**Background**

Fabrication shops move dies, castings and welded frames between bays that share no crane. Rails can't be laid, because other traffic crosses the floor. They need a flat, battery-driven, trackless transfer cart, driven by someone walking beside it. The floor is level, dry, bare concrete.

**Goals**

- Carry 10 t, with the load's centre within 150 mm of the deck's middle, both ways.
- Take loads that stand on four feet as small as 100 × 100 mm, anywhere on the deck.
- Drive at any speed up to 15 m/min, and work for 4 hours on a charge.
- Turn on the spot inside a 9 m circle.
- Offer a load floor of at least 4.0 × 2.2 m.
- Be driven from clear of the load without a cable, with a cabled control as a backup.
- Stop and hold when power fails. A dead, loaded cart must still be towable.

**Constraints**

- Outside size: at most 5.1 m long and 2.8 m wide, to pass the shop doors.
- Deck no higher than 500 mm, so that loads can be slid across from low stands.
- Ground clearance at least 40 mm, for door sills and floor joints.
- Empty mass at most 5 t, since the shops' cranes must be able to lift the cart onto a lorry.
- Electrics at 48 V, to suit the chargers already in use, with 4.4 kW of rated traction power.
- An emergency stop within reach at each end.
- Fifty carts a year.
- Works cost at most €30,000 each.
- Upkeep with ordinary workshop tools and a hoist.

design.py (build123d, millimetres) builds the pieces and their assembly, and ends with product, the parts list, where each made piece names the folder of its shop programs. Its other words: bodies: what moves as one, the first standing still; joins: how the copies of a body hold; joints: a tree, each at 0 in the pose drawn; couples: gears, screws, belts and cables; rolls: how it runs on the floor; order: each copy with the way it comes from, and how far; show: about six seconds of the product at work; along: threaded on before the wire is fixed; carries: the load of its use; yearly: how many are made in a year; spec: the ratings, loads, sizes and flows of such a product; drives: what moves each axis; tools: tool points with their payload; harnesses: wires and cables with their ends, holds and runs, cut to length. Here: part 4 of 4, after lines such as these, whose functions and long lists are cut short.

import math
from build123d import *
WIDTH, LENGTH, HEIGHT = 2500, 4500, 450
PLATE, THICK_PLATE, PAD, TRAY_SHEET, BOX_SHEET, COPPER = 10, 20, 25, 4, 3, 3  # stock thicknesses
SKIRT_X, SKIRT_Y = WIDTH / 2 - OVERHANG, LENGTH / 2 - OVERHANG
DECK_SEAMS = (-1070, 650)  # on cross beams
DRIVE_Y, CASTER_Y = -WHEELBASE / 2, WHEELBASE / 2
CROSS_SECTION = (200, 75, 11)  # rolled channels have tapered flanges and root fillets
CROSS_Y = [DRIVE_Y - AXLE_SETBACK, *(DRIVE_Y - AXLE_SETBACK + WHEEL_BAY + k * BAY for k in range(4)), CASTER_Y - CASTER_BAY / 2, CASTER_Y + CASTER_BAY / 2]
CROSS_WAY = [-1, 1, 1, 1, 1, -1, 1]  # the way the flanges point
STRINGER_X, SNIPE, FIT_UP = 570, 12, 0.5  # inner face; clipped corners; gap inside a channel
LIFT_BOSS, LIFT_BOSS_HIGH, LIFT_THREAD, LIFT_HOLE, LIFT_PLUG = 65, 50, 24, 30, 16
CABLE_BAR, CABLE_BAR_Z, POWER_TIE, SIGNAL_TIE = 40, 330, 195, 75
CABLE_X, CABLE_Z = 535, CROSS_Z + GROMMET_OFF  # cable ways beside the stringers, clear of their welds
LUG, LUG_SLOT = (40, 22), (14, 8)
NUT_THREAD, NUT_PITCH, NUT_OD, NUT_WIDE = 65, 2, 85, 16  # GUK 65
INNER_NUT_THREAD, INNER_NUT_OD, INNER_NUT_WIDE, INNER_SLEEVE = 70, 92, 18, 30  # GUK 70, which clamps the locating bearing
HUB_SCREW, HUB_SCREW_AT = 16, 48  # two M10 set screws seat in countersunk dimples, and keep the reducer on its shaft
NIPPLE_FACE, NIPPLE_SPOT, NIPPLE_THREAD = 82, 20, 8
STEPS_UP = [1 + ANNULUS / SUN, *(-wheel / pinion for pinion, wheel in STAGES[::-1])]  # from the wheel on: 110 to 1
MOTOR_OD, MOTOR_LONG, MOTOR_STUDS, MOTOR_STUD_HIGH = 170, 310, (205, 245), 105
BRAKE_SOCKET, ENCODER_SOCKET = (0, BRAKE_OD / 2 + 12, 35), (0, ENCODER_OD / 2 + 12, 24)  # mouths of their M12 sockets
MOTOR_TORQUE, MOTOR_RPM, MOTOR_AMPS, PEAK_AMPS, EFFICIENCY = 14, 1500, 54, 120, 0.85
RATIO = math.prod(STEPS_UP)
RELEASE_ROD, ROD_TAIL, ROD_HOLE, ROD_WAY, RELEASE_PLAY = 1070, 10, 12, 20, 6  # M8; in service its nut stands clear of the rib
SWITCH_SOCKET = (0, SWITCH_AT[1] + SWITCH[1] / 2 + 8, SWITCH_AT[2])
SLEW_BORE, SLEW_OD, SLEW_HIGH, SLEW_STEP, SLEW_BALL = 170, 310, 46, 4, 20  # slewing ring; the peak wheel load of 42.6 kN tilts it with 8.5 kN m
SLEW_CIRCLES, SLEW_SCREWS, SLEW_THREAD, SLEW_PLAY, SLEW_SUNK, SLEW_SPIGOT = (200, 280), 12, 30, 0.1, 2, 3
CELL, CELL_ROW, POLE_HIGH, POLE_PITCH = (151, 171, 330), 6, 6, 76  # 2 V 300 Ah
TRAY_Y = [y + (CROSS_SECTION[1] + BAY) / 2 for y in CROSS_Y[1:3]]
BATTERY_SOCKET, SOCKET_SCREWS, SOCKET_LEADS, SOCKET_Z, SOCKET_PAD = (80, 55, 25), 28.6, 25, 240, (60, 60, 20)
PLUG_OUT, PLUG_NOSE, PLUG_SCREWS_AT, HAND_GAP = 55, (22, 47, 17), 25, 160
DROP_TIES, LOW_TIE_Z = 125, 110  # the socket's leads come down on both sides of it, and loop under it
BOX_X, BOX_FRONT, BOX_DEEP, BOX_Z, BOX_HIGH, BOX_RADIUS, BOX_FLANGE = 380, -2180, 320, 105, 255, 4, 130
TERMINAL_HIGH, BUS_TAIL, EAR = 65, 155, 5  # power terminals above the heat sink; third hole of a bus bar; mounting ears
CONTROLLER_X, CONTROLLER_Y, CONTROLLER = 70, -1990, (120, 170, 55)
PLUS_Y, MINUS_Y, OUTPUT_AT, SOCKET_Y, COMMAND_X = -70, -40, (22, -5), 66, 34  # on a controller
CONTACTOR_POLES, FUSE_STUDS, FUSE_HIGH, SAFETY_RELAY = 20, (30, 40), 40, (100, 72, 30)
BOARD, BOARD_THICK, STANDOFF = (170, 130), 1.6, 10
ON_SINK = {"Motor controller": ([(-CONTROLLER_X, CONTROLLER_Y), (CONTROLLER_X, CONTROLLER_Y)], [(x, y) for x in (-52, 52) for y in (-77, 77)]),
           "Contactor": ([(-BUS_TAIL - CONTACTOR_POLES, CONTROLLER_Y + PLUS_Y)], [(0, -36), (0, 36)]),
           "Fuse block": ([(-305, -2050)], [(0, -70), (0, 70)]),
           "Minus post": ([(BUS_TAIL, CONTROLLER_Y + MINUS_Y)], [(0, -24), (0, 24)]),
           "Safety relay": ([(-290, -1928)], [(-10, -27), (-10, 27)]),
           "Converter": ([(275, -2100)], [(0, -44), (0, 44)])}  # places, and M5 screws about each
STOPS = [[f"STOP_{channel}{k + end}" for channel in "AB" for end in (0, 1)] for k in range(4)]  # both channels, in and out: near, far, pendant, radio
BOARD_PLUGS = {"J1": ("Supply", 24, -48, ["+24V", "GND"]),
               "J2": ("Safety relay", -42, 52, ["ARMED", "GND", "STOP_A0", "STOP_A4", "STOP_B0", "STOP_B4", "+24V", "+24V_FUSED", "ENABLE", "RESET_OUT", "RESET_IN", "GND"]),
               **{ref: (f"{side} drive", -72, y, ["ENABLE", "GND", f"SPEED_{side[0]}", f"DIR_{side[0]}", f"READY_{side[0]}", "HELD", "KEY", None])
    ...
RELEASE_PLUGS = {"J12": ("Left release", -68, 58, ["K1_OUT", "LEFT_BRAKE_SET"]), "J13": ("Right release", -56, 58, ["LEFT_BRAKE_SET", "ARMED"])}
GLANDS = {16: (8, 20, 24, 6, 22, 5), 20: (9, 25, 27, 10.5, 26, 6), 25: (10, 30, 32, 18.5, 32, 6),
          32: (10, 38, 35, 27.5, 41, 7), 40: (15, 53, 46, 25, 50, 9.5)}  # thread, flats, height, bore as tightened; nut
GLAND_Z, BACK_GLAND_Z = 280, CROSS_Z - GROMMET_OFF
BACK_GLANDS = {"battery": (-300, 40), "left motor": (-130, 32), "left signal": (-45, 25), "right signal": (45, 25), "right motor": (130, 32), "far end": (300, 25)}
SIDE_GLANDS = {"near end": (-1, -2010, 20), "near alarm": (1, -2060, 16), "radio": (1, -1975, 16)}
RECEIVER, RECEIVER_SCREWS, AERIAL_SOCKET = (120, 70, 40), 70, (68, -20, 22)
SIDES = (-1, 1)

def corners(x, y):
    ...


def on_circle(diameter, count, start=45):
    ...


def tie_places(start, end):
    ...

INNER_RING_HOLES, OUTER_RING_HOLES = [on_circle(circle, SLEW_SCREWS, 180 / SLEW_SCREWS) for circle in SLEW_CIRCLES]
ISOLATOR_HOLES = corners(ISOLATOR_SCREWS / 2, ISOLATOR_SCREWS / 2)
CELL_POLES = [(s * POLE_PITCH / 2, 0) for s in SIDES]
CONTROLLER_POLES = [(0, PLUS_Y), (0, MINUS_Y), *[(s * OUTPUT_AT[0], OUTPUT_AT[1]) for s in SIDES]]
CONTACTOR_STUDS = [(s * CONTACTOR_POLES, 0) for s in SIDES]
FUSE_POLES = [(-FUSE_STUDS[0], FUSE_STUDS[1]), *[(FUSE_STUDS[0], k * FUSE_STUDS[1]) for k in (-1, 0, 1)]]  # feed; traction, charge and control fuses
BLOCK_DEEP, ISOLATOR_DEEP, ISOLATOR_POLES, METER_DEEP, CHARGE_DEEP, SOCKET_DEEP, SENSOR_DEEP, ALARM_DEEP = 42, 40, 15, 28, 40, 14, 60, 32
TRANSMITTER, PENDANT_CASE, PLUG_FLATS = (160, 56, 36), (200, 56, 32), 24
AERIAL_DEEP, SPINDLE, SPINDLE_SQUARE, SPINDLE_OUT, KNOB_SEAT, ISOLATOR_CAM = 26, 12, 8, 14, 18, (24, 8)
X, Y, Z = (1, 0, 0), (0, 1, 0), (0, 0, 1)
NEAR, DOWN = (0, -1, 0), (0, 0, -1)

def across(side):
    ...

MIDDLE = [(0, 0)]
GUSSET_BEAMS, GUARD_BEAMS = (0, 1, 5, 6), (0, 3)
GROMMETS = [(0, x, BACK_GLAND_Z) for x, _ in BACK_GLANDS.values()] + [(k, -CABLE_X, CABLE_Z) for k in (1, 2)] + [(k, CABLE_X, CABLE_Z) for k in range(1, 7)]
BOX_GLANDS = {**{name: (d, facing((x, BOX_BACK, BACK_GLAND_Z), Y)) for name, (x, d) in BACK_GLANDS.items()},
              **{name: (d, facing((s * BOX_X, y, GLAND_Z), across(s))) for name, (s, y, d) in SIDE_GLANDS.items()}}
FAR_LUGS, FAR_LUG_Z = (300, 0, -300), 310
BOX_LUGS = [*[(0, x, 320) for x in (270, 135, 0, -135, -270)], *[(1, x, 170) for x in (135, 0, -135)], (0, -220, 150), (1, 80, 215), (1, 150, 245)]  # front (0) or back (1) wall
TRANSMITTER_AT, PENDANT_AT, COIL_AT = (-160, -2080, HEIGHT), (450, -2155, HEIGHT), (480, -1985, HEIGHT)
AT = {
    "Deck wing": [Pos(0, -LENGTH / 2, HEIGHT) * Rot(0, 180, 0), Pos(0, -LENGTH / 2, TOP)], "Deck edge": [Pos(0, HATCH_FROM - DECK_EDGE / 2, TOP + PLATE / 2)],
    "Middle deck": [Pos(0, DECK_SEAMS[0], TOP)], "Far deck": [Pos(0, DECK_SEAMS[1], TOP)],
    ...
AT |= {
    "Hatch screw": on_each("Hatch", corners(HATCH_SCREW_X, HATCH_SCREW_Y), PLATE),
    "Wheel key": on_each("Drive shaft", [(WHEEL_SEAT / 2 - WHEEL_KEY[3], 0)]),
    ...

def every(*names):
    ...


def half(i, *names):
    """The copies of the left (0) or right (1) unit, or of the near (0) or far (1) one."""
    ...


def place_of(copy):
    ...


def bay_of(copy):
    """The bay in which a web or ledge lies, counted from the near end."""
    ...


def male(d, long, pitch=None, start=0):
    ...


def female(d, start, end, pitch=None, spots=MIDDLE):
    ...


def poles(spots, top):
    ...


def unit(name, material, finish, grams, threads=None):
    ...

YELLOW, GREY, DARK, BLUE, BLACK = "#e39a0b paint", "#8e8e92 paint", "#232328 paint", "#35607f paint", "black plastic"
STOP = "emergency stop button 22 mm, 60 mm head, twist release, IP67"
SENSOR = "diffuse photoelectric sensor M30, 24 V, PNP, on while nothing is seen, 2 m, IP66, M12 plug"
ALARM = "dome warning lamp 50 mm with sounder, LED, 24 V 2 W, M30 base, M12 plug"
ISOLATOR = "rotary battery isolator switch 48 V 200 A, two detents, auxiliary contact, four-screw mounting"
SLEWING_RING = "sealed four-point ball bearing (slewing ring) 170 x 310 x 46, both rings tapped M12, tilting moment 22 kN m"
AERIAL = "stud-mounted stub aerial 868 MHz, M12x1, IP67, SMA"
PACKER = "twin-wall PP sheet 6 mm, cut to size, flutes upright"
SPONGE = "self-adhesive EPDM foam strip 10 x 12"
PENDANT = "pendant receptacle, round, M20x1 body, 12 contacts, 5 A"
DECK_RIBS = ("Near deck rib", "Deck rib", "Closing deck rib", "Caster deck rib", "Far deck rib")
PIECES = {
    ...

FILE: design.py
    "Slewing ring outer": unit(SLEWING_RING, "alloy steel 42CrMo4", "oiled steel", 8900, female(12, SLEW_HIGH, SLEW_HIGH - SLEW_THREAD, spots=OUTER_RING_HOLES)
                               + [{"male": False, "d": 10, "pitch": 1, "from": [SLEW_OD / 2, 0, SLEW_HIGH / 2], "to": [SLEW_OD / 2 - NIPPLE_THREAD, 0, SLEW_HIGH / 2]}]),
    "Slewing ring inner": unit(SLEWING_RING, "alloy steel 42CrMo4", "oiled steel", 7100, female(12, 0, SLEW_THREAD, spots=INNER_RING_HOLES)),
    "Lip seal": unit("rotary shaft seal 80 x 100 x 10, type A, nbr", "rubber", "black rubber", 62),
    "Angled nipple": unit("cone-head lubricating nipple M10x1, 90 degrees", "zinc steel", "zinc steel", 14, male(10, 5.5, 1)),
    "Grease nipple": unit("cone-head lubricating nipple M10x1", "zinc steel", "zinc steel", 6, male(10, 5.5, 1)),
    "Relief valve": unit("grease relief fitting M10x1, opens at 0.3 bar", "zinc steel", "zinc steel", 8, male(10, 5, 1)),
    "Shaft nut": unit("self-locking shaft nut GUK M65x2", "steel", "blackened steel", 250, female(NUT_THREAD, 0, NUT_WIDE, NUT_PITCH)),
    "Inner shaft nut": unit("self-locking shaft nut GUK M70x2", "steel", "blackened steel", 330, female(INNER_NUT_THREAD, 0, INNER_NUT_WIDE, NUT_PITCH)),
    "Blanking screw": unit("nylon blanking screw M24 x 16, head 29 x 10 with hexagon socket", "PA6", "grey plastic", 14, male(LIFT_THREAD, LIFT_PLUG)),
    "Wheel key": unit("parallel key DIN6885 A 22 x 14 x 160, steel C45", "steel C45", "steel", 375),
    "Reducer key": unit("parallel key DIN6885 A 18 x 11 x 110, steel C45", "steel C45", "steel", 165),
    "Torque washer": unit("steel washer 17 x 80 x 8", "steel", "zinc steel", 300),
    **dict.fromkeys(("Foot washer", "Caster washer"), unit("wedge-lock washer pair for M20, 21.4 x 39 x 3.4", "steel", "zinc steel", 21)),
    "Box washer": unit("thick washer DIN7349, 8.4 x 21 x 4", "steel", "zinc steel", 9), "Clamp sleeve": unit("steel spacer sleeve 9 x 18 x 35", "steel", "zinc steel", 52),
    **{name: unit(SPONGE, "EPDM foam", "black rubber", grams) for name, grams in (("Lid gasket", 35), ("Panel gasket", 16), ("Clamp pad", 15))},

    "Cell": unit("sealed lead-acid cell 2 V 300 Ah, M8 terminals", "lead and acid in ABS", "#4c9a45 plastic", 18500, poles(CELL_POLES, CELL[2] + POLE_HIGH)),
    **{name: unit(PACKER, "PP", "light grey plastic", grams) for name, grams in (("Row packer", 430), ("Wall packer", 430), ("Cell packer", 77))},
    "Cell link": unit("flexible intercell connector 50 mm2, fully insulated, M8 eyes", "copper", "black rubber", 75),
    "Pole bolt": unit("pole screw M8x16 with insulated head", "steel", BLACK, 18, male(8, 16)),
    "Tray fuse": unit("ANL fuse 200 A 80 V, ignition-protected", "copper and ceramic", "tin", 25), "Fuse boot": unit("push-on insulating boot, ANL size", "silicone", "red rubber", 22),
    "Battery socket": unit("battery connector SB175, two poles, crimped on 50 mm2", "PC", "red plastic", 150),
    "Battery plug": unit("battery cable plug SB175, two poles, crimped on 50 mm2", "PC", "red plastic", 150),
    "Plug handle": unit("bolt-on pull handle for SB175", "PC", "red plastic", 100),
    "Safety relay": unit("safety relay module 24 V 2 W, two channels with cross-fault detection, monitored reset, 2 force-guided NO 6 A, PL e", "PA6", "yellow plastic", 190),
    "Aerial": unit(AERIAL, "ASA", YELLOW, 25, male(12, AERIAL_DEEP - 8, 1)), "Aerial nut": unit("hex lock nut M12x1, 17 across flats, 4 high", "brass", "nickel", 5, female(12, 0, 4, 1)),
    "Motor controller": unit("four-quadrant DC drive controller 48 V 120 A, with precharge from its key input, low-voltage cut-out, encoder input and 24 V brake output",
                             "aluminium", "black paint", 1700, poles(CONTROLLER_POLES, TERMINAL_HIGH)),
    "Contactor": unit("DC contactor 48 V 200 A, coil 24 V 12 W with varistor, NC mirror contact", "PBT-GF30 V0", BLACK, 550, poles(CONTACTOR_STUDS, TERMINAL_HIGH)),
    "Fuse block": unit("bolt-down fuse block 58 V, common feed, fuses 160 A, 40 A and 5 A", "PBT-GF30 V0", BLACK, 520, poles(FUSE_POLES, FUSE_HIGH)),
    "Minus post": unit("insulated junction post M8", "PBT-GF30 V0", BLACK, 90, poles(MIDDLE, TERMINAL_HIGH)),
    "Converter": unit("DC-DC converter 48 V to 24 V 3 A, common minus", "aluminium", "aluminium", 380),
    "Radio receiver": unit("industrial radio receiver 24 V, four command relays, analogue speed output, two stop relays, IP65, M12 and SMA sockets", "PA6-GF30", "yellow plastic", 480),
    "Transmitter": unit("industrial radio handset, four keys, speed knob and stop key", "PA6-GF30", BLACK, 280),
    "Pendant": unit("pendant station, four keys, speed knob and stop key with 2 NC, 24 V", "ABS", BLACK, 320),
    "Pendant plug": unit("round cable plug GX20, 12 contacts, 5 A", "zinc", "black paint", 45),
    "Bridging plug": unit("shorting cap GX20, 12 contacts, two bridges", "zinc", "black paint", 25, female(20, 4, 13, 1)),
    "Isolator": unit(ISOLATOR, "PBT-GF30 V0", BLACK, 300, female(4, 0, 10, spots=ISOLATOR_HOLES) + poles([(s * ISOLATOR_POLES, 10) for s in SIDES], ISOLATOR_DEEP + POLE_HIGH)),
    "Isolator spindle": unit(ISOLATOR, "brass", "nickel", 52, female(4, SPINDLE_OUT, SPINDLE_OUT - 10)),
    "Isolator knob": unit("grip knob 60 mm for an 8 mm square", "PA6", "#3a3a3e plastic", 50),
    "Key switch": unit("key switch operator 22 mm, 2 positions, maintained", "zinc", "chrome", 60, male(22, 13, 1.5)),
    "Reset button": unit("push button operator 22 mm, momentary, flush", "PA6", BLACK, 15, male(22, 13, 1.5)),
    "Mode selector": unit("selector operator 22 mm, 2 positions, maintained", "PA6", BLACK, 20, male(22, 13, 1.5)),
    "Ready lamp": unit("indicator head 22 mm, green lens", "PC", "#6f9a7c plastic", 12, male(22, 13, 1.5)),
    "Make contact": unit("contact block 1 NO, 10 A, with fixing collar", "PA6", "grey plastic", 21, female(22, 0, 12, 1.5)),
    "Stop contact": unit("sealed contact block 2 NC, positive opening, 2 A, IP67, M12 plug", "PA6", "yellow plastic", 45, female(22, 0, 12, 1.5)),
    "Changeover contact": unit("contact block, 2 NO and a changeover, 10 A, with fixing collar", "PA6", "grey plastic", 45, female(22, 0, 12, 1.5)),
    "Lamp block": unit("indicator LED block 24 V 0.5 W, with fixing collar", "PA6", "grey plastic", 20, female(22, 0, 12, 1.5)),
    "Voltmeter": unit("panel voltmeter with charge bar, 48 V, two-wire", "ABS", "#8d9094 plastic", 40),
    "Charging socket": unit("panel charging socket 48 V 50 A with cap and NC interlock contact", "PA6-GF30 V0", BLACK, 140),
    "Pendant socket": unit(PENDANT, "zinc", "nickel", 22, male(20, 9, 1) + male(20, -3, 1, start=13)), "Pendant socket nut": unit(PENDANT, "brass", "nickel", 3, female(20, 0, 3, 1)),
    "Stop button": unit(STOP, "PA6", BLACK, 14, male(22, 13, 1.5)), "Stop mushroom": unit(STOP, "PA6", "#8f1d12 plastic", 28),
    "Obstacle sensor": unit(SENSOR, "brass", "brass", 170, male(30, SENSOR_DEEP - 10, 1.5)), "Sensor lens": unit(SENSOR, "acrylic", "#70200f plastic", 1),
    "Alarm base": unit(ALARM, "PC", "light grey plastic", 45, male(30, ALARM_DEEP - 10, 1.5)), "Alarm dome": unit(ALARM, "PC", "#fff0b8 plastic", 30),
    "M30 nut": unit("hex lock nut M30x1.5, 36 across flats, 5 high", "brass", "nickel", 17, female(30, 0, 5, 1.5)),
    **{f"Gland M{d}": unit(f"cable gland M{d} x 1.5, nylon, IP68, {seal}", "PA6", "light grey plastic", grams, male(d, GLANDS[d][0], 1.5))
       for d, grams, seal in zip(GLANDS, (8, 13, 17, 25, 80), ("plain seal", "two-hole seal", "for corrugated conduit", "for corrugated conduit", "two-hole seal"))},
    **{f"Gland nut M{d}": unit(f"nylon gland locknut M{d}x1.5", "PA6", "light grey plastic", d // 6, female(d, 0, GLANDS[d][5], 1.5)) for d in GLANDS},
    "Grommet": unit("rubber grommet for a 40 mm hole, 40 x 32, 11 mm wall", "rubber", "black rubber", 11),
    "Standoff": unit("brass board pillar M3, 10 high, with stud", "brass", "brass", 2, male(3, 6) + female(3, STANDOFF, STANDOFF - 7)),
    # terminal and pole bolts have captive spring washers, and other screws without a lock washer or lock nut get threadlocker
    **{name: {"bought": standard} for name, standard in {
        "Hatch screw": "ISO10642 M10x20", "Cover bolt": "ISO4017 M8x25", "Foot bolt": "ISO4017 M20x55", "Hub screw": f"ISO4026 M10x{HUB_SCREW}",
        "Dowel": "ISO2338 12x32", "Motor bolt": "ISO4017 M12x30", "Brake screw": "ISO4762 M6x65", "Encoder screw": "ISO4762 M4x8", "Set screw": "ISO4026 M4x4", "Torque bolt": "ISO4017 M16x140",
        "Torque nut": "ISO7040 M16", "Caster bolt": "ISO4017 M20x45", "Fuse bolt": "ISO4017 M8x16", "Fuse nut": "ISO7040 M8", "Keeper bolt": "ISO4017 M10x25", "Tray bolt": "ISO4017 M8x55",
        "Terminal bolt": "ISO4017 M8x16", "Motor terminal bolt": "ISO4017 M8x16", "Isolator bolt": "ISO4017 M8x16", "Box bolt": "ISO4017 M8x16",
        "Lid screw": "ISO7380 M5x10", "Sink screw": "ISO4762 M5x12", "Unit screw": "ISO4762 M5x14", "Receiver screw": "ISO4762 M5x14", "Board screw": "ISO4762 M3x6",
        "Panel screw": "ISO7380 M5x10", "Socket screw": "ISO7380 M4x8", "Isolator screw": "ISO7380 M4x12", "Knob screw": "ISO7380 M4x12", "Battery socket screw": "ISO4762 M6x35",
        "Outer ring screw": "ISO4762 M12x40", "Inner ring screw": "ISO4762 M12x40", "Terminal cover screw": "ISO4762 M5x25",
        "Release rod": f"ROD M8x{RELEASE_ROD}", "Rod locknut": "ISO4032 M8", "Rod jam nut": "ISO4032 M8", "Handle screw": "ISO4762 M6x45", "Handle nut": "ISO7040 M6"}.items()},
}

BEAMS = every("First cross beam", "Cross beam")
DECKS = every("Deck wing", "Middle deck", "Far deck")
BAY_WEBS = [every("Near stringer"), every("Reducer rib") + every("Wheel bay rib"), half(0, "Battery stringer"), half(1, "Battery stringer"), every("Stringer"),
            every("Closing stringer"), every("Caster bay rib"), every("Far stringer")]
BAY_PLATES = [plates + [rib for rib in every(*DECK_RIBS) if bay_of(rib) == k] for k, plates in enumerate(BAY_WEBS)]
HATCH_RIBS = {"Hatch-1": every("Short hatch rib", "Long hatch rib"), "Hatch-2": every("Battery hatch rib")}
BAY_WALLS = ["Near skirt-1", *BEAMS, "Far skirt-1"]
CASTER_WHEELS = [f"{name} caster wheel" for name in ("left outer", "left inner", "right inner", "right outer")]


def deck_over(copy):
    bay = bay_of(copy)
    return DECKS[place_of(copy).position.X > 0] if bay < 2 else DECKS[2 + (bay > 4)]


def frame_welds():
    """MAG fillet welds; the deck is stitched from below, and its own seams are butt-welded and ground flush."""
    pairs = [(plate, other) for k, plates in enumerate(BAY_PLATES) for plate in plates for other in (*BAY_WALLS[k:k + 2], deck_over(plate))]
    pairs += [(beam, DECKS[2 + (y > DECK_SEAMS[1])]) for beam, y in zip(BEAMS[2:], CROSS_Y[2:])] + [DECKS[2:]]
    pairs += [("Near skirt-1", "Deck edge-1"), ("Far skirt-1", "Far deck-1"), ("Button plate-1", "Near skirt-1"), ("Button plate-2", "Far skirt-1")]
    pairs += [(copy, "Near skirt-1") for copy in every("Niche cheek", "Near ledge")] + [(lug, "Far skirt-1") for lug in every("Tie lug", "Towing eye")]
    for i in (0, 1):
        main, side, drive_pad, caster_pad, box_bracket, torque_bracket = half(i, "Main beam", "Side skirt", "Drive pad", "Caster pad", "Box bracket", "Torque bracket")
        decks = [DECKS[i], *DECKS[2:]]
        pairs += [(copy, decks[0]) for copy in (*BEAMS[:2], "Near skirt-1", "Deck edge-1", "Middle deck-1")]
        pairs += [(copy, main) for copy in BEAMS + decks + half(i, "Side rib", "Caster pad")]
        pairs += [(copy, side) for copy in (*decks, main)]  # the lap on the main beam is sealed along its edges and round its holes
        pairs += [*zip(half(i, "Side rib"), BEAMS), (f"Guard plate-{i + 1}", BEAMS[GUARD_BEAMS[i]])]
        pairs += [(gusset, other[k]) for gusset, k in zip(half(i, "Gusset"), GUSSET_BEAMS) for other in (BEAMS, half(i, "Side rib"))]
        pairs += [(corner, other) for corner, k in zip(half(i, "Corner skirt"), (0, -1)) for other in (side, BAY_WALLS[k], decks[k])]
        pairs += [(drive_pad, other) for other in BEAMS[:2] + BAY_WEBS[1][2 + 2 * i:4 + 2 * i]] + [(caster_pad, other) for other in (*BEAMS[5:], BAY_WEBS[6][i])]
        pairs += [(rib, other) for rib in half(i, "Wheel deck rib") for other in (*half(i, "Wheel bay rib"), decks[0])]
        nooks = [(BEAMS[1], half(i, "Wheel bay rib")[i]), (BEAMS[4], every("Deck rib")[i])]
        pairs += [(boss, other) for boss, nook in zip(half(i, "Lifting boss"), nooks) for other in nook]
        pairs += [(ledge, BAY_WEBS[bay_of(ledge)][i]) for ledge in every("Hatch ledge", "Plain ledge")[i::2]] + [(f"Socket pad-{i + 1}", BAY_WEBS[2 + i][0])]
        pairs += [(bearer, plate) for bearer in half(i, "Tray bearer") for plate in BAY_WEBS[2 + i]]
        pairs += [(box_bracket, BAY_WEBS[0][i]), (torque_bracket, BEAMS[1]), ("Cable bar-1", BAY_WEBS[1][i])]
    return [[a, b, "weld"] for a, b in pairs]


def put(copies, way=None, travel=100):
    return {"put": [copies] if isinstance(copies, str) else copies, **({"from": way, "travel": travel} if way else {})}


def aside(name, steps, way, travel):
    return [{"group": name, "steps": steps}, put("@" + name, way, travel)]


def frame_order():
    """The frame is welded upside down, and stands on trestles for all that comes from below"""
    steps = [put(BEAMS[0])]
    for plates, beam in zip(BAY_PLATES[1:], BEAMS[1:]):
        steps += [put(plates, Y, 200), put(beam, Y, 200)]
    steps += [put(BAY_PLATES[-1], Y, 200), put(BAY_PLATES[0], NEAR, 200), put(every("Wheel deck rib", "Lifting boss", "Socket pad"), Z, 300)]
    steps += [put(every("Drive pad", "Caster pad"), DOWN, 300), put(every("Torque bracket"), DOWN, 200)]
    for i, s in enumerate(SIDES):
        steps += aside(f"side beam {i + 1}", [put(half(i, "Main beam")), put(half(i, "Side rib"), across(-s)), put(half(i, "Side skirt"), across(s))], across(s), 200)
    steps += [put(every("Gusset", "Guard plate"), DOWN, 200), put(every("Tray bearer", "Box bracket", "Cable bar"), Z, 200), put(every("Hatch ledge", "Plain ledge"), Z)]
    steps += aside("near skirt", [put("Near skirt-1"), put(every("Niche cheek") + ["Button plate-1"], Y)], NEAR, 200)
    steps += aside("far skirt", [put("Far skirt-1"), put(every("Tie lug") + ["Button plate-2"], NEAR), put("Towing eye-1", Y)], Y, 200)
    steps += [put(corner, (a, b, 0), 200) for corner, (a, b) in zip(every("Corner skirt"), corners(1, 1))]
    return steps + [put("Near ledge-1", Z), *[put(deck, Z) for deck in DECKS], put("Deck edge-1", Z)]


def drive(i):
    """Bodies, joints, joins and order of one drive."""
    s, side = SIDES[i], ("left", "right")[i]
    out, inward, wheel = across(s), across(-s), f"{side} wheel"
    one = lambda name: half(i, name)[0]
    covers, seals, keys = half(i, "Seal cover"), half(i, "Lip seal"), half(i, "Wheel key", "Reducer key")
    bolts = lambda k: every("Cover bolt")[4 * k:4 * k + 4]
    train = [(wheel, "Reducer output"), (f"{side} second layshaft", "Second layshaft"), (f"{side} first layshaft", "First layshaft"), (f"{side} rotor", "Reducer input")]
    bodies = {name: half(i, piece) for name, piece in train}
    bodies[wheel] += half(i, "Drive shaft", "Drive core", "Drive band", "Drive tread", "Wheel key", "Reducer key", "Seal sleeve", "Roller bearing inner", "Shaft nut",
                          "Inner sleeve", "Inner shaft nut", "Hub screw")
    bodies[f"{side} rotor"] += half(i, "Motor rotor", "Brake disc", "Encoder hub", "Set screw")

    def housing(k, sealed):
        steps = [put(half(i, "Bearing housing")[k]), put(half(i, "Dowel")[2 * k:2 * k + 2], Z), put(half(i, "Angled nipple")[k], DOWN),
                 put(half(i, "Roller bearing outer", "Roller bearing inner")[k::2], out)]
        for n, way in sealed:
            steps += [put(covers[n], way), put(bolts(3 * i + n), way), put(seals[n], way)]
        return steps

    steps = [put(one("Drive shaft")), *aside(f"{side} inner housing", housing(0, [(0, inward), (1, out)]), inward, 400),
             *[put(one(name), inward, 200) for name in ("Inner sleeve", "Inner shaft nut")], put(keys[:2], (0, s, 0), 250), put(keys[2], (0, -s, 0), 250),
             *aside(f"{side} drive wheel", [put(one("Drive core")), put(half(i, "Drive band", "Drive tread"), out, 250)], out, 400), put(one("Seal sleeve"), out, 200),
             *aside(f"{side} outer housing", housing(1, [(2, inward)]), out, 200), put(one("Shaft nut"), out), put(one("Blind cover"), out), put(bolts(6 + i), out),
             put(half(i, "Reducer case", *[piece for _, piece in train]), inward, 300),
             *[put(copy, tuple(Plane(place_of(copy)).z_dir), 150) for copy in half(i, "Hub screw", "Breather", "Drain plug", "Relief valve")],
             put(half(i, "Motor stator", "Motor rotor"), inward, 150), put(half(i, "Motor bolt"), inward, 400),
             put(half(i, "Brake magnet", "Brake disc", "Release lever", "Release switch"), inward, 150), put(half(i, "Brake screw"), inward), put(half(i, "Encoder case", "Encoder hub"), inward),
             put(half(i, "Encoder screw"), inward), put(one("Set screw"), (0, -s, 0)), put(half(i, "Motor terminal bolt"), Z)]
    buffers = half(i, "Torque buffer")
    return {
        "bodies": bodies,
        "joints": [{"name": name, "type": "hinge", "on": "frame", "moves": name, "at": tuple(AT[piece][i].position), "axis": X} for name, piece in train],
        "couples": [{"follows": fast, "drive": slow, "ratio": ratio, "between": [one(pinion), one(gear)], "unit": True}
                    for (slow, gear), (fast, pinion), ratio in zip(train, train[1:], STEPS_UP)],
        "drives": [{"joint": wheel, "by": half(i, "Motor stator", "Motor rotor"), "rated": round(MOTOR_TORQUE * RATIO * EFFICIENCY),
                    "peak": round(MOTOR_TORQUE * RATIO * EFFICIENCY * PEAK_AMPS / MOTOR_AMPS), "speed": round(6 * MOTOR_RPM / RATIO), "brake": True}],
        "joins": [[one("Drive band"), one("Drive core"), "press"], [one("Drive core"), one("Drive shaft"), "press"],
                  [one("Reducer input"), one("Motor rotor"), "press"],  # a keyed slip fit; the reducer's own bearings hold its input sleeve
                  *[[inner, one("Drive shaft"), "press"] for inner in half(i, "Roller bearing inner")], *[[seal, cover, "press"] for seal, cover in zip(seals, covers)],
                  *[[dowel, half(i, "Bearing housing")[k // 2], "press"] for k, dowel in enumerate(half(i, "Dowel"))]],
        "order": [*aside(f"{side} drive", steps, DOWN, 400), put(half(i, "Foot washer"), DOWN, 300), put(half(i, "Foot bolt"), DOWN, 350),
                  {"put": [buffers[1]], "path": [(-100 * s, 0, 0), (0, 0, -300)]}, put(buffers[0], DOWN, 200), put(one("Torque washer"), DOWN, 200),
                  put(one("Torque bolt"), DOWN, 300), {"put": [one("Torque nut")], "path": [(0, 0, 40), (-190 * s, 0, 0), (0, 0, 250)]}]}


def caster(i):
    """Bodies, joints, joins and order of one caster; its two wheels turn each by itself."""
    side = ("left", "right")[i]
    fork, one = f"{side} swivel", lambda name: half(i, name)[0]
    bodies = {fork: half(i, "Slewing ring inner", "Inner ring screw", "Fork crown", "Fork leg", "Caster axle", "Keeper plate", "Keeper bolt", "Wheel bush", "Wheel bearing inner")}
    joints = [{"name": fork, "type": "hinge", "on": "frame", "moves": fork, "at": tuple(AT["Slewing ring inner"][i].position + (0, 0, SLEW_HIGH / 2)), "axis": Z}]
    joins = [[leg, one("Fork crown"), "weld"] for leg in half(i, "Fork leg")]  # MAG fillets
    steps = [put(one("Caster plate")), put(half(i, "Slewing ring outer", "Slewing ring inner"), DOWN), put(half(i, "Outer ring screw"), Z),
             put(one("Grease nipple"), tuple(Plane(AT["Grease nipple"][i]).z_dir)),
             *aside(f"{side} fork", [put(one("Fork crown")), put(half(i, "Fork leg"), DOWN)], DOWN, 150), put(half(i, "Inner ring screw"), DOWN, 300)]
    for k in (0, 1):
        wheel = CASTER_WHEELS[2 * i + k]
        core, band, tyre = [half(i, name)[k] for name in ("Caster core", "Caster band", "Caster tread")]
        outers, inners, bushes = [half(i, name)[2 * k:2 * k + 2] for name in ("Wheel bearing outer", "Wheel bearing inner", "Wheel bush")]
        bodies[wheel] = [core, band, tyre, *outers]
        joints.append({"name": wheel, "type": "hinge", "on": fork, "moves": wheel, "at": tuple(AT["Caster core"][2 * i + k].position), "axis": X})
        joins += [[copy, core, "press"] for copy in (band, *outers)] + [[*pair, "press"] for pair in zip(inners, bushes)]
        wheel_steps = [put(core), put([band, tyre], X, 150)]
        for outer, inner, bush, s in zip(outers, inners, bushes, SIDES):
            wheel_steps += [put([outer, inner], across(s)), put(bush, across(s))]
        steps += aside(f"{side} twin {k + 1}", wheel_steps, DOWN, 300)
    steps += [put(one("Caster axle"), X, 350), {"put": [one("Keeper plate")], "path": [(0, 0, 20), (100, 0, 0)]}, put(half(i, "Keeper bolt"), X)]
    return {"bodies": bodies, "joints": joints, "joins": joins,
            "order": [*aside(f"{side} caster", steps, DOWN, 500), put(half(i, "Caster washer"), DOWN, 450), put(half(i, "Caster bolt"), DOWN, 450)]}


def electrics_order():
    panel = [put("Control panel-1"), put("Panel gasket-1", Y), put(every("Isolator", "Isolator spindle"), Y), put(every("Isolator screw"), NEAR), put(every("Isolator bolt"), Y),
             put(every("Isolator knob", "Key switch", "Reset button", "Mode selector", "Ready lamp", "Voltmeter", "Charging socket", "Pendant socket"), NEAR),
             put(every("Make contact", "Changeover contact", "Lamp block", "Pendant socket nut"), Y), put(every("Socket screw", "Knob screw", "Bridging plug"), NEAR)]
    box = [put("Box body-1"), put("Left box end-1", across(-1)), put("Right box end-1", X),
           *[{"put": [lug], "path": [(0, -40 * SIDES[wall], 0), (0, 0, 300)]} for lug, (wall, _, _) in zip(every("Box tie lug"), BOX_LUGS)],
           put("Box rim-1", Z), put(every("Lid strip"), Z), put(every("Panel strip"), NEAR),
           put("Heat sink-1", Z, 300), put(every("Sink screw"), DOWN), put(every(*ON_SINK, "Standoff"), Z, 300), put(every("Unit screw"), Z, 300),
           put(every("Control board", "Bus bar"), Z, 300), put(every("Board screw", "Terminal bolt"), Z, 300)]
    for d in GLANDS:
        for gland, nut, place in zip(every(f"Gland M{d}"), every(f"Gland nut M{d}"), AT[f"Gland M{d}"]):
            way = Plane(place).z_dir
            box += [put(gland, tuple(way), 200), {"put": [nut], "path": [tuple(-30 * way), (0, 0, 150)]}]
    box += [*aside("panel", panel, NEAR, 100), put(every("Panel screw"), NEAR)]
    steps = [{"put": [grommet], "path": [(0, -30 * CROSS_WAY[k], 0), *([(-math.copysign(100, x), 0, 0), (0, 0, 250)] if k < 4 else [(0, 0, -500)])]}
             for grommet, (k, x, _) in zip(every("Grommet"), GROMMETS)]
    for i, s in enumerate(SIDES):
        steps += [put(half(i, *names), (0, s, 0)) for names in (("Stop button", "Stop mushroom"), ("Obstacle sensor", "Sensor lens"), ("Alarm base", "Alarm dome"))]
        steps += [{"put": half(i, "Stop contact") + every("M30 nut")[i::2], "path": [(0, -80 * s, 0), (0, 0, -400)]}]
    steps += [{"put": every(name), "path": [(-40, 0, 0), (0, 0, -400)]} for name in ("Radio receiver", "Receiver screw")]
    steps += [put("Aerial-1", NEAR), {"put": ["Aerial nut-1"], "path": [(0, 80, 0), (0, 0, -400)]}]
    steps += [{"put": every(name), "path": [(100, 0, 0), (0, 0, 250)]} for name in ("Battery socket", "Battery socket screw")]
    steps += aside("box", box, DOWN, 400) + [put(every(name), DOWN, 400) for name in ("Box washer", "Box bolt")]
    steps += [put(every(name), Z, 250) for name in ("Terminal cover", "Terminal cover screw")]
    for i, s in enumerate(SIDES):  # stop nut and jam nut are spun onto the rod's tip as it comes through the inner wheel bay rib
        steps += [put(half(i, "Release rod"), across(s), 1200), *[{"put": [nut], "along": f"Release rod-{i + 1}"} for nut in half(i, "Rod stop nut", "Rod jam nut")],
                  {"put": half(i, "Rod locknut"), "path": [(-30 * s, 0, 0), (0, 0, 150)]}, put(half(i, "Release nut"), across(s), 200)]
    return steps


def battery_order():
    """Each pack is built on the bench and hoisted in whole."""
    steps = []
    for i in (0, 1):
        pack = [put(half(i, "Battery tray")), *[put(half(i, *names), Z, 450) for names in (["Tray end"], ["Cell"], ["Row packer", "Wall packer"], ["Cell packer"], ["Cell link"])],
                *aside(f"fuse {i + 1}", [put(half(i, "Tray fuse")), put(half(i, "Fuse bar"), DOWN), put(half(i, "Fuse bolt"), DOWN), put(half(i, "Fuse nut"), Z)], Z, 150),
                put(half(i, "Pole bolt", "Fuse boot"), Z, 150)]
        steps += aside(f"pack {i + 1}", pack, Z, 450)
    steps.append(put(every("Clamp sleeve"), Z, 150))
    for k, (clamp, pad) in enumerate(zip(every("Cell clamp"), every("Clamp pad"))):
        steps += aside(f"clamp {k + 1}", [put(clamp), put(pad, DOWN)], Z, 150)
    steps.append(put(every("Tray bolt"), Z, 150))
    for i in (0, 1):
        handle = [put(half(i, "Battery plug")), put(half(i, "Plug handle"), X), put(half(i, "Handle screw"), X), put(half(i, "Handle nut"), across(-1))]
        steps += aside(f"battery plug {i + 1}", handle, Z, 220)
    return steps


# ======== Wiring
# 48 V: two trays of 12 cells, 300 Ah, each with a 200 A fuse in its middle and an SB175 plug > fuse 160 A > isolator > contactor > bus bar > two controllers; 108 A rated, on 50 mm2.
#   Each controller feeds its motor (54 A, 120 A peak, 25 mm2), releases its brake (24 V, 1.7 A) and reads its encoder (5 V).
#   The charging socket has its own 40 A fuse and 10 mm2.
# Key: fuse 5 A > the isolator's auxiliary contact > key switch > voltmeter, converter, and by J11, J3 and J4 the controllers' key inputs.
#   From these they precharge their capacitors and then report READY; the contactor cannot close before that.
# 24 V: converter (3 A) > control board J1 > sensors and alarms (J8, J9, J10), and through the selector (J5) the pendant (J6) or the radio (J7).
#   The board's resettable fuse F1 (0.75 A) feeds the branches on thin tracks and cores: the selector, the safety relay's supply and the enables. When it trips, the cart stops.
#   Keys and speed knob become two ramped demands, held to 3.2 m/min for turns on the spot and slowed in curves, so that no corner swings faster than 15 m/min. A sensor's CLEAR is high on a free path, so that a lost wire stops the cart; the firmware is left out
# Stop: two channels from the safety relay (J2) > near stop (J8) > far stop (J9) > pendant or bridging plug (J6) > radio (J7), which the selector bridges for the pendant.
#   One of its contacts feeds the contactor's coil, the other the ready lamp and both enables (J3, J4): either alone cuts the motors and applies the brakes.
#   The reset runs through the contactor's mirror contact, so that a welded contactor bars a restart.
#   Its supply passes the charge interlock, K1, which falls when the processor stops pulsing, and the switches on both brakes' hand releases (J12, J13):
#   while either lever is drawn, the contactor stays open, the ready lamp dark and the reset dead. HELD runs from the keys to the controllers past the processor.
# Terminal bolts are drawn with room for their lugs, but for those on the minus bar; each comes out again when its lug goes on

def spot(name, k, *local):
    return tuple((AT[name][k] * Pos(*local)).position)


def way_of(name, k, *local):
    return tuple(Vector(spot(name, k, *local)) - AT[name][k].position)


def lug(name, k, local, out, stud=Z):
    return {"on": f"{name}-{k + 1}", "by": "ring M8", "at": spot(name, k, *local), "out": out, "row": way_of(name, k, *stud)}


def on_minus_bar(hole, out):
    """Under one of the three bolts of the minus bus bar, from the left."""
    return lug("Terminal bolt", (1, 5, 10)[hole], (0, 0, 0), out)


def on_cell(k, pole):
    return lug("Cell", k, (*CELL_POLES[pole], CELL[2] + POLE_HIGH), LEFT)


def socket(name, k, by, local, out, row=Y, **more):
    return {"on": f"{name}-{k + 1}", "by": by, "at": spot(name, k, *local), "out": way_of(name, k, *out), "row": way_of(name, k, *row), **more}


def block(name, k=0, pitch=12):
    return socket(name, k, "ferrule", (0, 0, BLOCK_DEEP), Z, pitch=pitch)


def socket_lead(i, pole):
    """The near (MINUS) or far (PLUS) lead of a tray's socket on the frame; its crimped contact snaps in after threading."""
    return socket("Battery socket", i, "ferrule", (-BATTERY_SOCKET[0] / 2, -SIDES[pole] * SOCKET_LEADS / 2, BATTERY_SOCKET[2] / 2), LEFT, mm2=50, amps=175)


def socket_tie(i, side, radius):
    """On the stringer before (-1), under (0) or beyond (1) a tray's socket."""
    return {"tie": BAY_WEBS[2 + i][0], "at": (radius - STRINGER_X, TRAY_Y[i] + side * DROP_TIES, SOCKET_Z if side else LOW_TIE_Z), "along": Z if side else Y}


def plug(ref, threaded=False):
    return {"board": "Control board-1", "ref": ref, "fitted_in_place": threaded, "keyed": "a sleeve on each lead bears its socket's number"}


def gland(name):
    d, place = BOX_GLANDS[name]
    k = [other for other, (size, _) in BOX_GLANDS.items() if size == d].index(name)
    return {"by": f"Gland M{d}-{k + 1}", "at": spot(f"Gland M{d}", k, 0, 0, (GLANDS[d][2] - GLANDS[d][0]) / 2), "along": tuple(Plane(place).z_dir)}


def tie(bay, i, k, radius):
    """On the k-th bridge of the left (0) or right (1) stringer of a bay."""
    start = CROSS_Y[bay - 1] + CROSS_SECTION[1] * (CROSS_WAY[bay - 1] > 0)
    end = CROSS_Y[bay] - CROSS_SECTION[1] * (CROSS_WAY[bay] < 0) if bay < len(CROSS_Y) else SKIRT_Y - PLATE
    return {"tie": BAY_WEBS[bay][i], "at": (SIDES[i] * (STRINGER_X - radius), tie_places(start, end)[k], CABLE_Z), "along": Y}


def on_lug(name, k, radius):
    return {"tie": f"{name}-{k + 1}", "at": spot(name, k, 0, LUG[1] + radius, TRAY_SHEET / 2), "along": X}


def on_cable_bar(x, way, radius):
    return {"tie": "Cable bar-1", "at": (x, DRIVE_Y, CABLE_BAR_Z + way * (PLATE / 2 + radius)), "along": Y}


def via_grommet(beam, x, z=CABLE_Z):
    middle = CROSS_Y[beam] + CROSS_WAY[beam] * CROSS_SECTION[2] / 2
    return [(x, middle - 15, z), (x, middle + 15, z)]


def link(name, net, a, b, size, amps, *route):
    return {"name": name, "after": "Panel screw-1", "ends": {"a": a, "b": b}, "runs": [["a", *route, "b"]], "wires": [[net, "a.1", "b.1", size, amps]]}


def board_wires(ref, targets, colours, amps=0.05, mm2=0.5):
    return [[net, f"board.{k + 1}", target, f"{mm2} mm2 {colour}", amps] for k, (net, target, colour) in enumerate(zip(BOARD_PLUGS[ref][3], targets, colours.split()))]


def pins(end, count):
    return [f"{end}.{k + 1}" for k in range(count)]


def straight_cores(ref, amps):
    """Pin to pin, in the colours of DIN 47100."""
    colours = "white brown green yellow grey pink blue red black violet grey-pink".split()
    return [[net, str(k + 1), str(k + 1), colours[k], amps] for k, net in enumerate(BOARD_PLUGS[ref][3]) if net]


def end_cables(stop_nets, clear):
    return [{"kind": "4x0.34 cable", "from": "board", "to": "stop",
             "cores": [[net, str(k + 1), str(k + 1), colour, 0.05] for k, (net, colour) in enumerate(zip(stop_nets, ("brown", "white", "blue", "black")))]},
            {"kind": "3x0.34 cable", "from": "board", "to": "sensor", "cores": [["+24V", "5", "1", "brown", 0.03], ["GND", "6", "3", "blue", 0.03], [clear, "7", "2", "white", 0.01]]}]


def alarm_cable(first):
    return {"kind": "2x0.75 cable", "from": "board", "to": "alarm", "cores": [["+24V", str(first), "1", "brown", 0.1], ["ALARM", str(first + 1), "3", "blue", 0.1]]}


def stop_plug(i):
    return socket("Stop contact", i, "M12 4", (0, 0, BLOCK_DEEP), Z)

def tray_leads(i):
    """They stay on the tray when it is unplugged and hoisted out."""
    y = TRAY_Y[i]
    return {"name": f"Tray leads {i + 1}", "after": half(i, "Cell link")[0],
            "ends": {"minus": on_cell(2 * i * CELL_ROW, MINUS), "plus": on_cell((2 * i + 1) * CELL_ROW, PLUS),
                     "plug": socket("Battery socket", i, "SB175", (BATTERY_SOCKET[0] / 2 + PLUG_OUT, 0, BATTERY_SOCKET[2] / 2), X, NEAR,
                                    drawn=f"Battery plug-{i + 1}", after=f"@battery plug {i + 1}")},
            "runs": [[pole, 200, (-510, y + s * 90, 395), (-542, y + s * 50, 380), "plug"] for pole, s in zip(("minus", "plus"), SIDES)],
            "wires": [[net, f"{pole}.1", f"plug.{k + 1}", f"50 mm2 flex {colour}", MAINS[1]]
                      for k, (net, pole, colour) in enumerate(zip(("GND", "B_MID", "B+")[i:], ("minus", "plus"), ("black", "red")))]}


def sensor_plug(i):
    return socket("Obstacle sensor", i, "M12 4", (0, 0, -SENSOR_DEEP), DOWN)


def alarm_plug(i):
    return socket("Alarm base", i, "M12 4", (0, 0, -ALARM_DEEP), DOWN)


def drive_harnesses(i):
    s, side = SIDES[i], ("left", "right")[i]
    power, signal = BACK_GLANDS[f"{side} motor"][0], BACK_GLANDS[f"{side} signal"][0]
    outputs, ref = CONTROLLER_POLES[2:][::s], list(RELEASE_PLUGS)[i]
    into, onward = RELEASE_PLUGS[ref][3]
    return [
        {"name": f"Motor, {side}", "after": "Box bolt-1",
         "ends": {**{f"out{k}": lug("Motor controller", i, (*outputs[k], TERMINAL_HIGH), Y) for k in (0, 1)},
                  **{f"motor{k}": lug("Motor stator", i, (0, MOTOR_STUD_HIGH, MOTOR_STUDS[1 - k]), NEAR, Y) for k in (0, 1)}},
         "holds": {"gland": gland(f"{side} motor"), "fork": on_cable_bar(s * POWER_TIE, -1, 14)},
         "runs": [["out0", 210, "gland"], ["out1", 200, (s * 84, -1930, 222), "gland"], {"via": ["gland", 366, *via_grommet(0, power, BACK_GLAND_Z), "fork"], "cover": "conduit 20"},
                  ["fork", 180, "motor0"], ["fork", 185, "motor1"]],
         "wires": [[f"M{k + 1}_{side[0].upper()}", f"out{k}.1", f"motor{k}.1", f"25 mm2 flex {colour}", MOTOR_AMPS] for k, colour in enumerate(("red", "black"))]},
        {"name": f"Brake and encoder, {side}", "after": "Box bolt-1",
         "ends": {"drive": socket("Motor controller", i, "Mini-Fit 2x4", (0, SOCKET_Y, CONTROLLER[2] + 4), Z, X, fitted_in_place=True),
                  "brake": socket("Brake magnet", i, "M12 4", BRAKE_SOCKET, Y, X), "encoder": socket("Encoder case", i, "M12 8", ENCODER_SOCKET, Y, X),
                  "board": plug(ref, threaded=True), "release": socket("Release switch", i, "M8 3", SWITCH_SOCKET, Y, X)},
         "holds": {"gland": gland(f"{side} signal"), "fork": on_cable_bar(s * SIGNAL_TIE, 1, 9), "lug": on_lug("Box tie lug", 9 + i, 3)},
         "runs": [["drive", 148, "gland"], {"via": ["gland", 362, *via_grommet(0, signal, BACK_GLAND_Z), "fork"], "cover": "conduit 13"}, ["fork", 225, "brake"], ["fork", 245, "encoder"],
                  ["board", (165, 140)[i], "lug", (175, 140)[i], "gland"], ["fork", 230, "release"]],
         "cables": [{"kind": "2x0.34 cable", "from": "board", "to": "release", "cores": [[into, "1", "1", "brown", 0.1], [onward, "2", "3", "blue", 0.1]]},
                    {"kind": "2x0.75 cable", "from": "drive", "to": "brake", "cores": [["BRAKE+", "1", "1", "brown", 1.7], ["BRAKE-", "2", "2", "blue", 1.7]]},
                    {"kind": "4x0.25 screened cable", "from": "drive", "to": "encoder",
                     "cores": [[net, str(k + 5), str(k + 1), colour, 0.05] for k, (net, colour) in enumerate(zip(("ENC_5V", "ENC_0V", "ENC_A", "ENC_B"), ("brown", "white", "green", "yellow")))]}]},
        {"name": f"Commands, {side}", "after": "Panel screw-1",
         "ends": {"board": plug(f"J{3 + i}"), "drive": socket("Motor controller", i, "Mini-Fit 2x5", (COMMAND_X, SOCKET_Y - 20, CONTROLLER[2] + 4), Z, X)},
         "runs": [{"via": ["board", *([340, (160, -1935, 235), (70, -1962, 240), (0, -1950, 235)], [140])[i], "drive"], "cover": "spiral"}],
         "wires": board_wires(f"J{3 + i}", pins("drive", 7), "red black white yellow violet grey orange", 0.5)}]


MAINS = ("50 mm2 flex red", 2 * MOTOR_AMPS)
FUSE_FEED, TRACTION_FUSE, CHARGE_FUSE, CONTROL_FUSE = [(*pole, FUSE_HIGH) for pole in FUSE_POLES]
ISOLATOR_OUT, ISOLATOR_IN = [(s * ISOLATOR_POLES, 10, ISOLATOR_DEEP + POLE_HIGH) for s in SIDES]
MINUS, PLUS = 0, 1
LEFT = across(-1)
COIL = [(118, -130), *[on_circle(240 - 2.5 * k, 1, 45 * k)[0] for k in range(33)], (40, 50)]

HARNESSES = [
    {"name": "Battery", "after": "Box bolt-1",
     "ends": {"fuse": lug("Fuse block", 0, FUSE_FEED, Y), "bus": on_minus_bar(0, (-1, 0.2, 0)),
              "minus": socket_lead(0, MINUS), "half0": socket_lead(0, PLUS), "half1": socket_lead(1, MINUS), "plus": socket_lead(1, PLUS)},
     "holds": {"gland": gland("battery"), "t1": tie(1, 0, 1, 13), "t2": tie(2, 0, 0, 13), "t3": tie(2, 0, 2, 13), "t4": tie(3, 0, 0, 13),
               "down": socket_tie(0, -1, 13), "under": socket_tie(0, 0, 7), "up": socket_tie(0, 1, 13), "last": socket_tie(1, -1, 13)},
     "runs": [["fuse", 222, "gland"], ["bus", 345, (-230, -1975, 245), "gland"],
              {"via": ["gland", 565, *via_grommet(0, BACK_GLANDS["battery"][0], BACK_GLAND_Z), (-440, -1600, 365), "t1", 460, *via_grommet(1, -CABLE_X), "t2"], "cover": "braid"},
              ["t2", 190, "down", 205, "under", 205, "up", 190, "t3", 198, *via_grommet(2, -CABLE_X), "t4", 190, "last"],
              ["down", 205, "minus"], ["half0", 205, "up"], ["last", 205, "half1"], ["last", 300, (-550, TRAY_Y[1] - 55, 115), "plus"]],
     "wires": [["B+", "plus.1", "fuse.1", *MAINS], ["GND", "minus.1", "bus.1", "50 mm2 flex black", MAINS[1]], ["B_MID", "half0.1", "half1.1", "50 mm2 flex blue", MAINS[1]]]},
    tray_leads(0), tray_leads(1),
    link("Fuse to isolator", "B_FUSED", lug("Fuse block", 0, TRACTION_FUSE, (0.8, -0.6, 0)), lug("Isolator", 0, ISOLATOR_IN, Z), *MAINS, 375, (-200, -2112, 205), (-120, -2105, 280), (-50, -2125, 280)),
    link("Isolator to contactor", "B_SWITCHED", lug("Isolator", 0, ISOLATOR_OUT, Z), lug("Contactor", 0, (*CONTACTOR_STUDS[0], TERMINAL_HIGH), Y), *MAINS, 415,
         (0, -2100, 275), (-130, -2020, 280), (-190, -1995, 230)),
    link("Charge plus", "CHARGE+", lug("Fuse block", 0, CHARGE_FUSE, X), socket("Charging socket", 0, "ferrule", (-9, 6, -CHARGE_DEEP), DOWN, mm2=10, amps=50), "10 mm2 flex red", 35, 205,
         (-228, -2060, 205), (-170, -2085, 225)),
    link("Charge minus", "GND", on_minus_bar(1, (-1, 0.2, 0)), socket("Charging socket", 0, "ferrule", (9, 6, -CHARGE_DEEP), DOWN, mm2=10, amps=50),
         "10 mm2 flex black", 35, 245, (0, -2030, 215), (-75, -2080, 228)),
    {"name": "Control supply", "after": "Panel screw-1",
     "ends": {"fuse": lug("Fuse block", 0, CONTROL_FUSE, X), "aux": socket("Isolator", 0, "ferrule", (0, -18, ISOLATOR_DEEP), Z, X, pitch=10), "key": block("Make contact"),
              "meter": socket("Voltmeter", 0, "ferrule", (0, 0, -METER_DEEP), DOWN, X, pitch=8), "post": on_minus_bar(2, (0.6, -0.8, 0)),
              "converter": socket("Converter", 0, "ferrule", (-45, 0, 22), LEFT, pitch=8), "board": plug("J11")},
     "holds": {"a": on_lug("Box tie lug", 8, 2), "b": {"at": (-30, -2095, 140), "along": X}, "c": {"at": (170, -2092, 140), "along": X}},
     "runs": [["fuse", 190, (-230, -2040, 145), (-248, -2125, 145), "a"], ["a", 215, (-150, -2110, 140), "b"], ["meter", 125, "b"], ["key", 80, "b"], ["aux", 75, "b"], {"via": ["b", 203, (70, -2094, 150), "c"], "cover": "spiral"},
              ["c", 60, "converter"], ["post", 80, "c"], ["c", 145, (195, -2065, 150), (180, -2025, 175), "board"]],
     "wires": [["CTL_FUSED", "fuse.1", "aux.1", "1 mm2 red", 2], ["CTL_ON", "aux.2", "key.1", "1 mm2 red", 2], ["KEY", "key.2", "converter.1", "1 mm2 orange", 2],
               ["KEY", "converter.2", "meter.1", "1 mm2 orange", 0.02], ["KEY", "converter.3", "board.1", "1 mm2 orange", 1],
               ["GND", "converter.4", "meter.2", "1 mm2 black", 0.02], ["GND", "converter.5", "post.1", "1 mm2 black", 1]]},
    {"name": "Board supply", "after": "Panel screw-1", "ends": {"board": plug("J1"), "converter": socket("Converter", 0, "ferrule", (45, 0, 22), X, pitch=8)},
     "runs": [{"via": ["board", 170, (320, -2050, 190), (355, -2090, 170), "converter"], "cover": "twisted"}], "wires": board_wires("J1", ["converter.1", "converter.2"], "red black", 1.2)},
    {"name": "Safety relay", "after": "Panel screw-1",
     "ends": {"board": plug("J2"), "relay": socket("Safety relay", 0, "pluggable 5.08 12", (SAFETY_RELAY[0] / 2, 0, 20), X),
              "contactor": socket("Contactor", 0, "spade 4.8", (0, 25, 28), Y, X, pitch=12)},  # coil on 1 and 2, mirror contact on 3 and 4
     "holds": {f"t{k}": on_lug("Box tie lug", 5 + k, 5) for k in range(3)},
     "runs": [{"via": ["board", 140, (200, -1895, 185), "t0", 140, "t1", 140, "t2"], "cover": "spiral"}, ["t2", 115, "relay"], ["t2", 160, (-175, -1940, 160), "contactor"]],
     "wires": board_wires("J2", [*pins("relay", 10), "contactor.3", "contactor.2"], "orange black yellow yellow blue blue red red violet white grey black", 0.5)
     + [["COIL", "relay.11", "contactor.1", "0.5 mm2 brown", 0.5], ["FEEDBACK", "contactor.4", "relay.12", "0.5 mm2 grey", 0.05]]},
    {"name": "Panel", "after": "Panel screw-1",
     "ends": {"board": plug("J5"), "interlock": socket("Charging socket", 0, "ferrule", (0, -10, -CHARGE_DEEP), DOWN, X, pitch=7),
              "selector": block("Changeover contact", pitch=5), "reset": block("Make contact", 1), "lamp": block("Lamp block")},
     "holds": {"fork": {"at": (165, -2085, 205), "along": (-1, -0.3, 0)}},
     "runs": [{"via": ["board", 105, "fork"], "cover": "spiral"}, ["fork", 70, "lamp"], ["fork", 110, "reset"], ["fork", 130, "selector"], ["fork", 320, (0, -2100, 200), "interlock"]],
     "wires": board_wires("J5", pins("interlock", 2) + pins("selector", 7) + pins("reset", 2) + pins("lamp", 2), "red orange yellow yellow blue blue red brown green white grey violet black")},
    {"name": "Pendant socket", "after": "Panel screw-1", "ends": {"board": plug("J6"), "socket": socket("Pendant socket", 0, "solder", (0, 0, -SOCKET_DEEP), DOWN, X, pitch=1.6)},
     "runs": [{"via": ["board", 230, (230, -2060, 200), (185, -2115, 165), "socket"], "cover": "spiral"}],
     "wires": board_wires("J6", pins("socket", 11), "red black white grey brown green violet yellow yellow blue blue", mm2=0.25)},
    {"name": "Pendant lead",  # unplugged and coiled on the deck while the radio is in use
     "ends": {"keys": socket("Pendant", 0, "mould", (PENDANT_CASE[0] / 2, 0, PLUG_FLATS / 2), X), "plug": socket("Pendant plug", 0, "mould", (0, 0, 0), DOWN)},
     "runs": [["keys", 2800, *[tuple(Vector(COIL_AT) + (x, y, 4)) for x, y in COIL], "plug"]],
     "cables": [{"kind": "12x0.25 cable", "from": "keys", "to": "plug", "cores": straight_cores("J6", 0.05)}]},
    {"name": "Radio", "after": "Box bolt-1", "ends": {"board": plug("J7", threaded=True), "radio": socket("Radio receiver", 0, "M12 12", (0, 0, RECEIVER[2]), Z)}, "holds": {"gland": gland("radio")},
     "runs": [["board", 170, "gland", 105, "radio"]],
     "cables": [{"kind": "12x0.14 cable", "from": "board", "to": "radio", "cores": straight_cores("J7", 0.15)}]},
    {"name": "Aerial", "after": "Box bolt-1",
     "ends": {"radio": socket("Radio receiver", 0, "SMA", AERIAL_SOCKET, X), "aerial": socket("Aerial", 0, "SMA", (0, 0, -AERIAL_DEEP), DOWN)},
     "runs": [["radio", 175, "aerial"]], "cables": [{"kind": "coax", "d": 2.8, "from": "radio", "to": "aerial", "amps": 0.01}]},
    {"name": "Near alarm", "after": "Box bolt-1", "ends": {"board": plug("J10", threaded=True), "alarm": alarm_plug(0)}, "holds": {"gland": gland("near alarm")},
     "runs": [["board", 170, "gland", 170, "alarm"]], "cables": [alarm_cable(1)]},
    {"name": "Near end", "after": "Box bolt-1", "ends": {"board": plug("J8", threaded=True), "stop": stop_plug(0), "sensor": sensor_plug(0)},
     "holds": {"gland": gland("near end"), "fork": {"at": (-BOX_X - 50, SIDE_GLANDS["near end"][1], GLAND_Z), "along": X}, **{f"t{k}": on_lug("Box tie lug", k, 5) for k in range(5)}},
     "runs": [["board", 280, (325, -2070, 285), "t0", 140, "t1", 140, "t2", 140, "t3", 140, "t4", 210, "gland", 41, "fork"], ["fork", 185, "stop"], ["fork", 170, (-460, -2045, 275), "sensor"]],
     "cables": end_cables(STOPS[0], "CLEAR_NEAR")},
    {"name": "Far end", "after": "Box bolt-1", "ends": {"board": plug("J9", threaded=True), "stop": stop_plug(1), "sensor": sensor_plug(1), "alarm": alarm_plug(1)},
     "holds": {"gland": gland("far end"), **{f"t{bay}": tie(bay, 1, 1, 9) for bay in range(1, 8)}, **{f"l{k}": on_lug("Tie lug", k, 3) for k in range(3)}},
     "runs": [["board", 180, "gland"],
              {"via": ["gland", 585, *via_grommet(0, BACK_GLANDS["far end"][0], BACK_GLAND_Z), (440, -1600, 365), "t1",
                       *[item for k, long in enumerate((640, 580, 580, 520, 625, 595), 1) for item in (long, *via_grommet(k, CABLE_X), f"t{k + 1}")]], "cover": "conduit 13"},
              ["t7", 175, "stop"], ["t7", 245, "sensor"], ["t7", 335, (460, 2150, FAR_LUG_Z), "l0", 304, "l1", 304, "l2", 305, (-380, 2130, FAR_LUG_Z), (-440, 2090, FAR_LUG_Z), "alarm"]],
     "cables": [*end_cables(STOPS[1], "CLEAR_FAR"), alarm_cable(8)]},
    *drive_harnesses(0), *drive_harnesses(1)]

MAIN_SWITCH = {"bodies": {"isolator": every("Isolator spindle", "Isolator knob", "Knob screw")},  # on as drawn, off at 90
               "joints": [{"name": "isolator", "type": "hinge", "on": "frame", "moves": "isolator", "at": tuple(AT["Isolator"][0].position), "axis": NEAR,
                           "range": [0, 90], "holds_by": every("Isolator", "Isolator spindle")}]}
UNITS = [drive(0), drive(1), caster(0), caster(1), MAIN_SWITCH]
HANDSETS = every("Transmitter", "Pendant", "Pendant plug")


def gathered(key):
    return [item for part in UNITS for item in part.get(key, [])]


product = {
    "name": "Battery trackless transfer cart, 10 t",
    "yearly": 50,
    "pieces": PIECES,
    "bodies": {"frame": ["Main beam-1"], **{name: copies for part in UNITS for name, copies in part["bodies"].items()}},
    "joins": frame_welds() + gathered("joins")
    + [[end, f"Battery tray-{i + 1}", "weld"] for i in (0, 1) for end in half(i, "Tray end")]
    + [[copy, "Box body-1", "weld"] for copy in every("Left box end", "Right box end", "Box tie lug", "Box rim", "Panel strip")]
    + [[copy, "Box rim-1", "weld"] for copy in every("Left box end", "Right box end", "Lid strip")]  # the box's seams are welded tight all round
    + [[strip, base, "glue"] for strip, base in zip(every("Lid gasket", "Panel gasket", "Clamp pad"), every("Box lid", "Control panel", "Cell clamp"))]
    + [[grommet, BEAMS[k], "snap"] for grommet, (k, _, _) in zip(every("Grommet"), GROMMETS)]
    + [[hatch, beam, "rests"] for hatch, beams in zip(every("Hatch"), (["Near ledge-1", *BEAMS[:2]], BEAMS[1:4])) for beam in beams]  # the screws only keep it down
    + [[rib, hatch, "weld"] for hatch, ribs in HATCH_RIBS.items() for rib in ribs]
    + [[packer, f"Battery tray-{i + 1}", "rests"] for i in (0, 1) for packer in half(i, "Row packer", "Wall packer", "Cell packer")]
    + [[f"Fuse boot-{i + 1}", nut, "press"] for i in (0, 1) for nut in half(i, "Fuse nut")]
    + [[copy, "Hatch-1", "rests"] for copy in HANDSETS],
    "joints": gathered("joints"),
    "couples": gathered("couples"),
    "drives": gathered("drives"),
    "tools": [{"on": "Middle deck-1", "at": [0, 100, HEIGHT], "payload_kg": 10000}],
    "carries": [{"on": DECKS + every("Hatch"), "newtons": 98100}],
    "rolls": {"along": NEAR, "wheels": [["left wheel", "Drive tread-1"], ["right wheel", "Drive tread-2"], *zip(CASTER_WHEELS, every("Caster tread"))]},
    "harnesses": HARNESSES,
    "order": frame_order() + gathered("order") + electrics_order() + battery_order()
    + aside("lid", [put("Box lid-1"), put("Lid gasket-1", DOWN)], Z, 150)
    + [put(every("Lid screw"), Z, 150)]
    + [step for hatch, ribs in HATCH_RIBS.items() for step in aside(f"ribbed {hatch.lower()}", [put(hatch), put(ribs, DOWN)], Z, 150)]
    + [put(every("Hatch screw", "Blanking screw"), Z, 150), put(HANDSETS, Z)],
    "show": [{"light": True, "seconds": 0.4}, {"move": {"roll": 600}, "seconds": 2.4},
             {"move": {"roll": 150, "left swivel": 180, "right swivel": -180}, "seconds": 1.8}, {"move": {"roll": -200}, "seconds": 1.4},
             {"move": {"isolator": 90}, "seconds": 0.4}, {"light": False, "seconds": 0.2}],
    "spec": {"size": [WIDTH, LENGTH, None], "grams": 4100000, "volts": 48, "watts": 4400, "run_hours": 4},
}
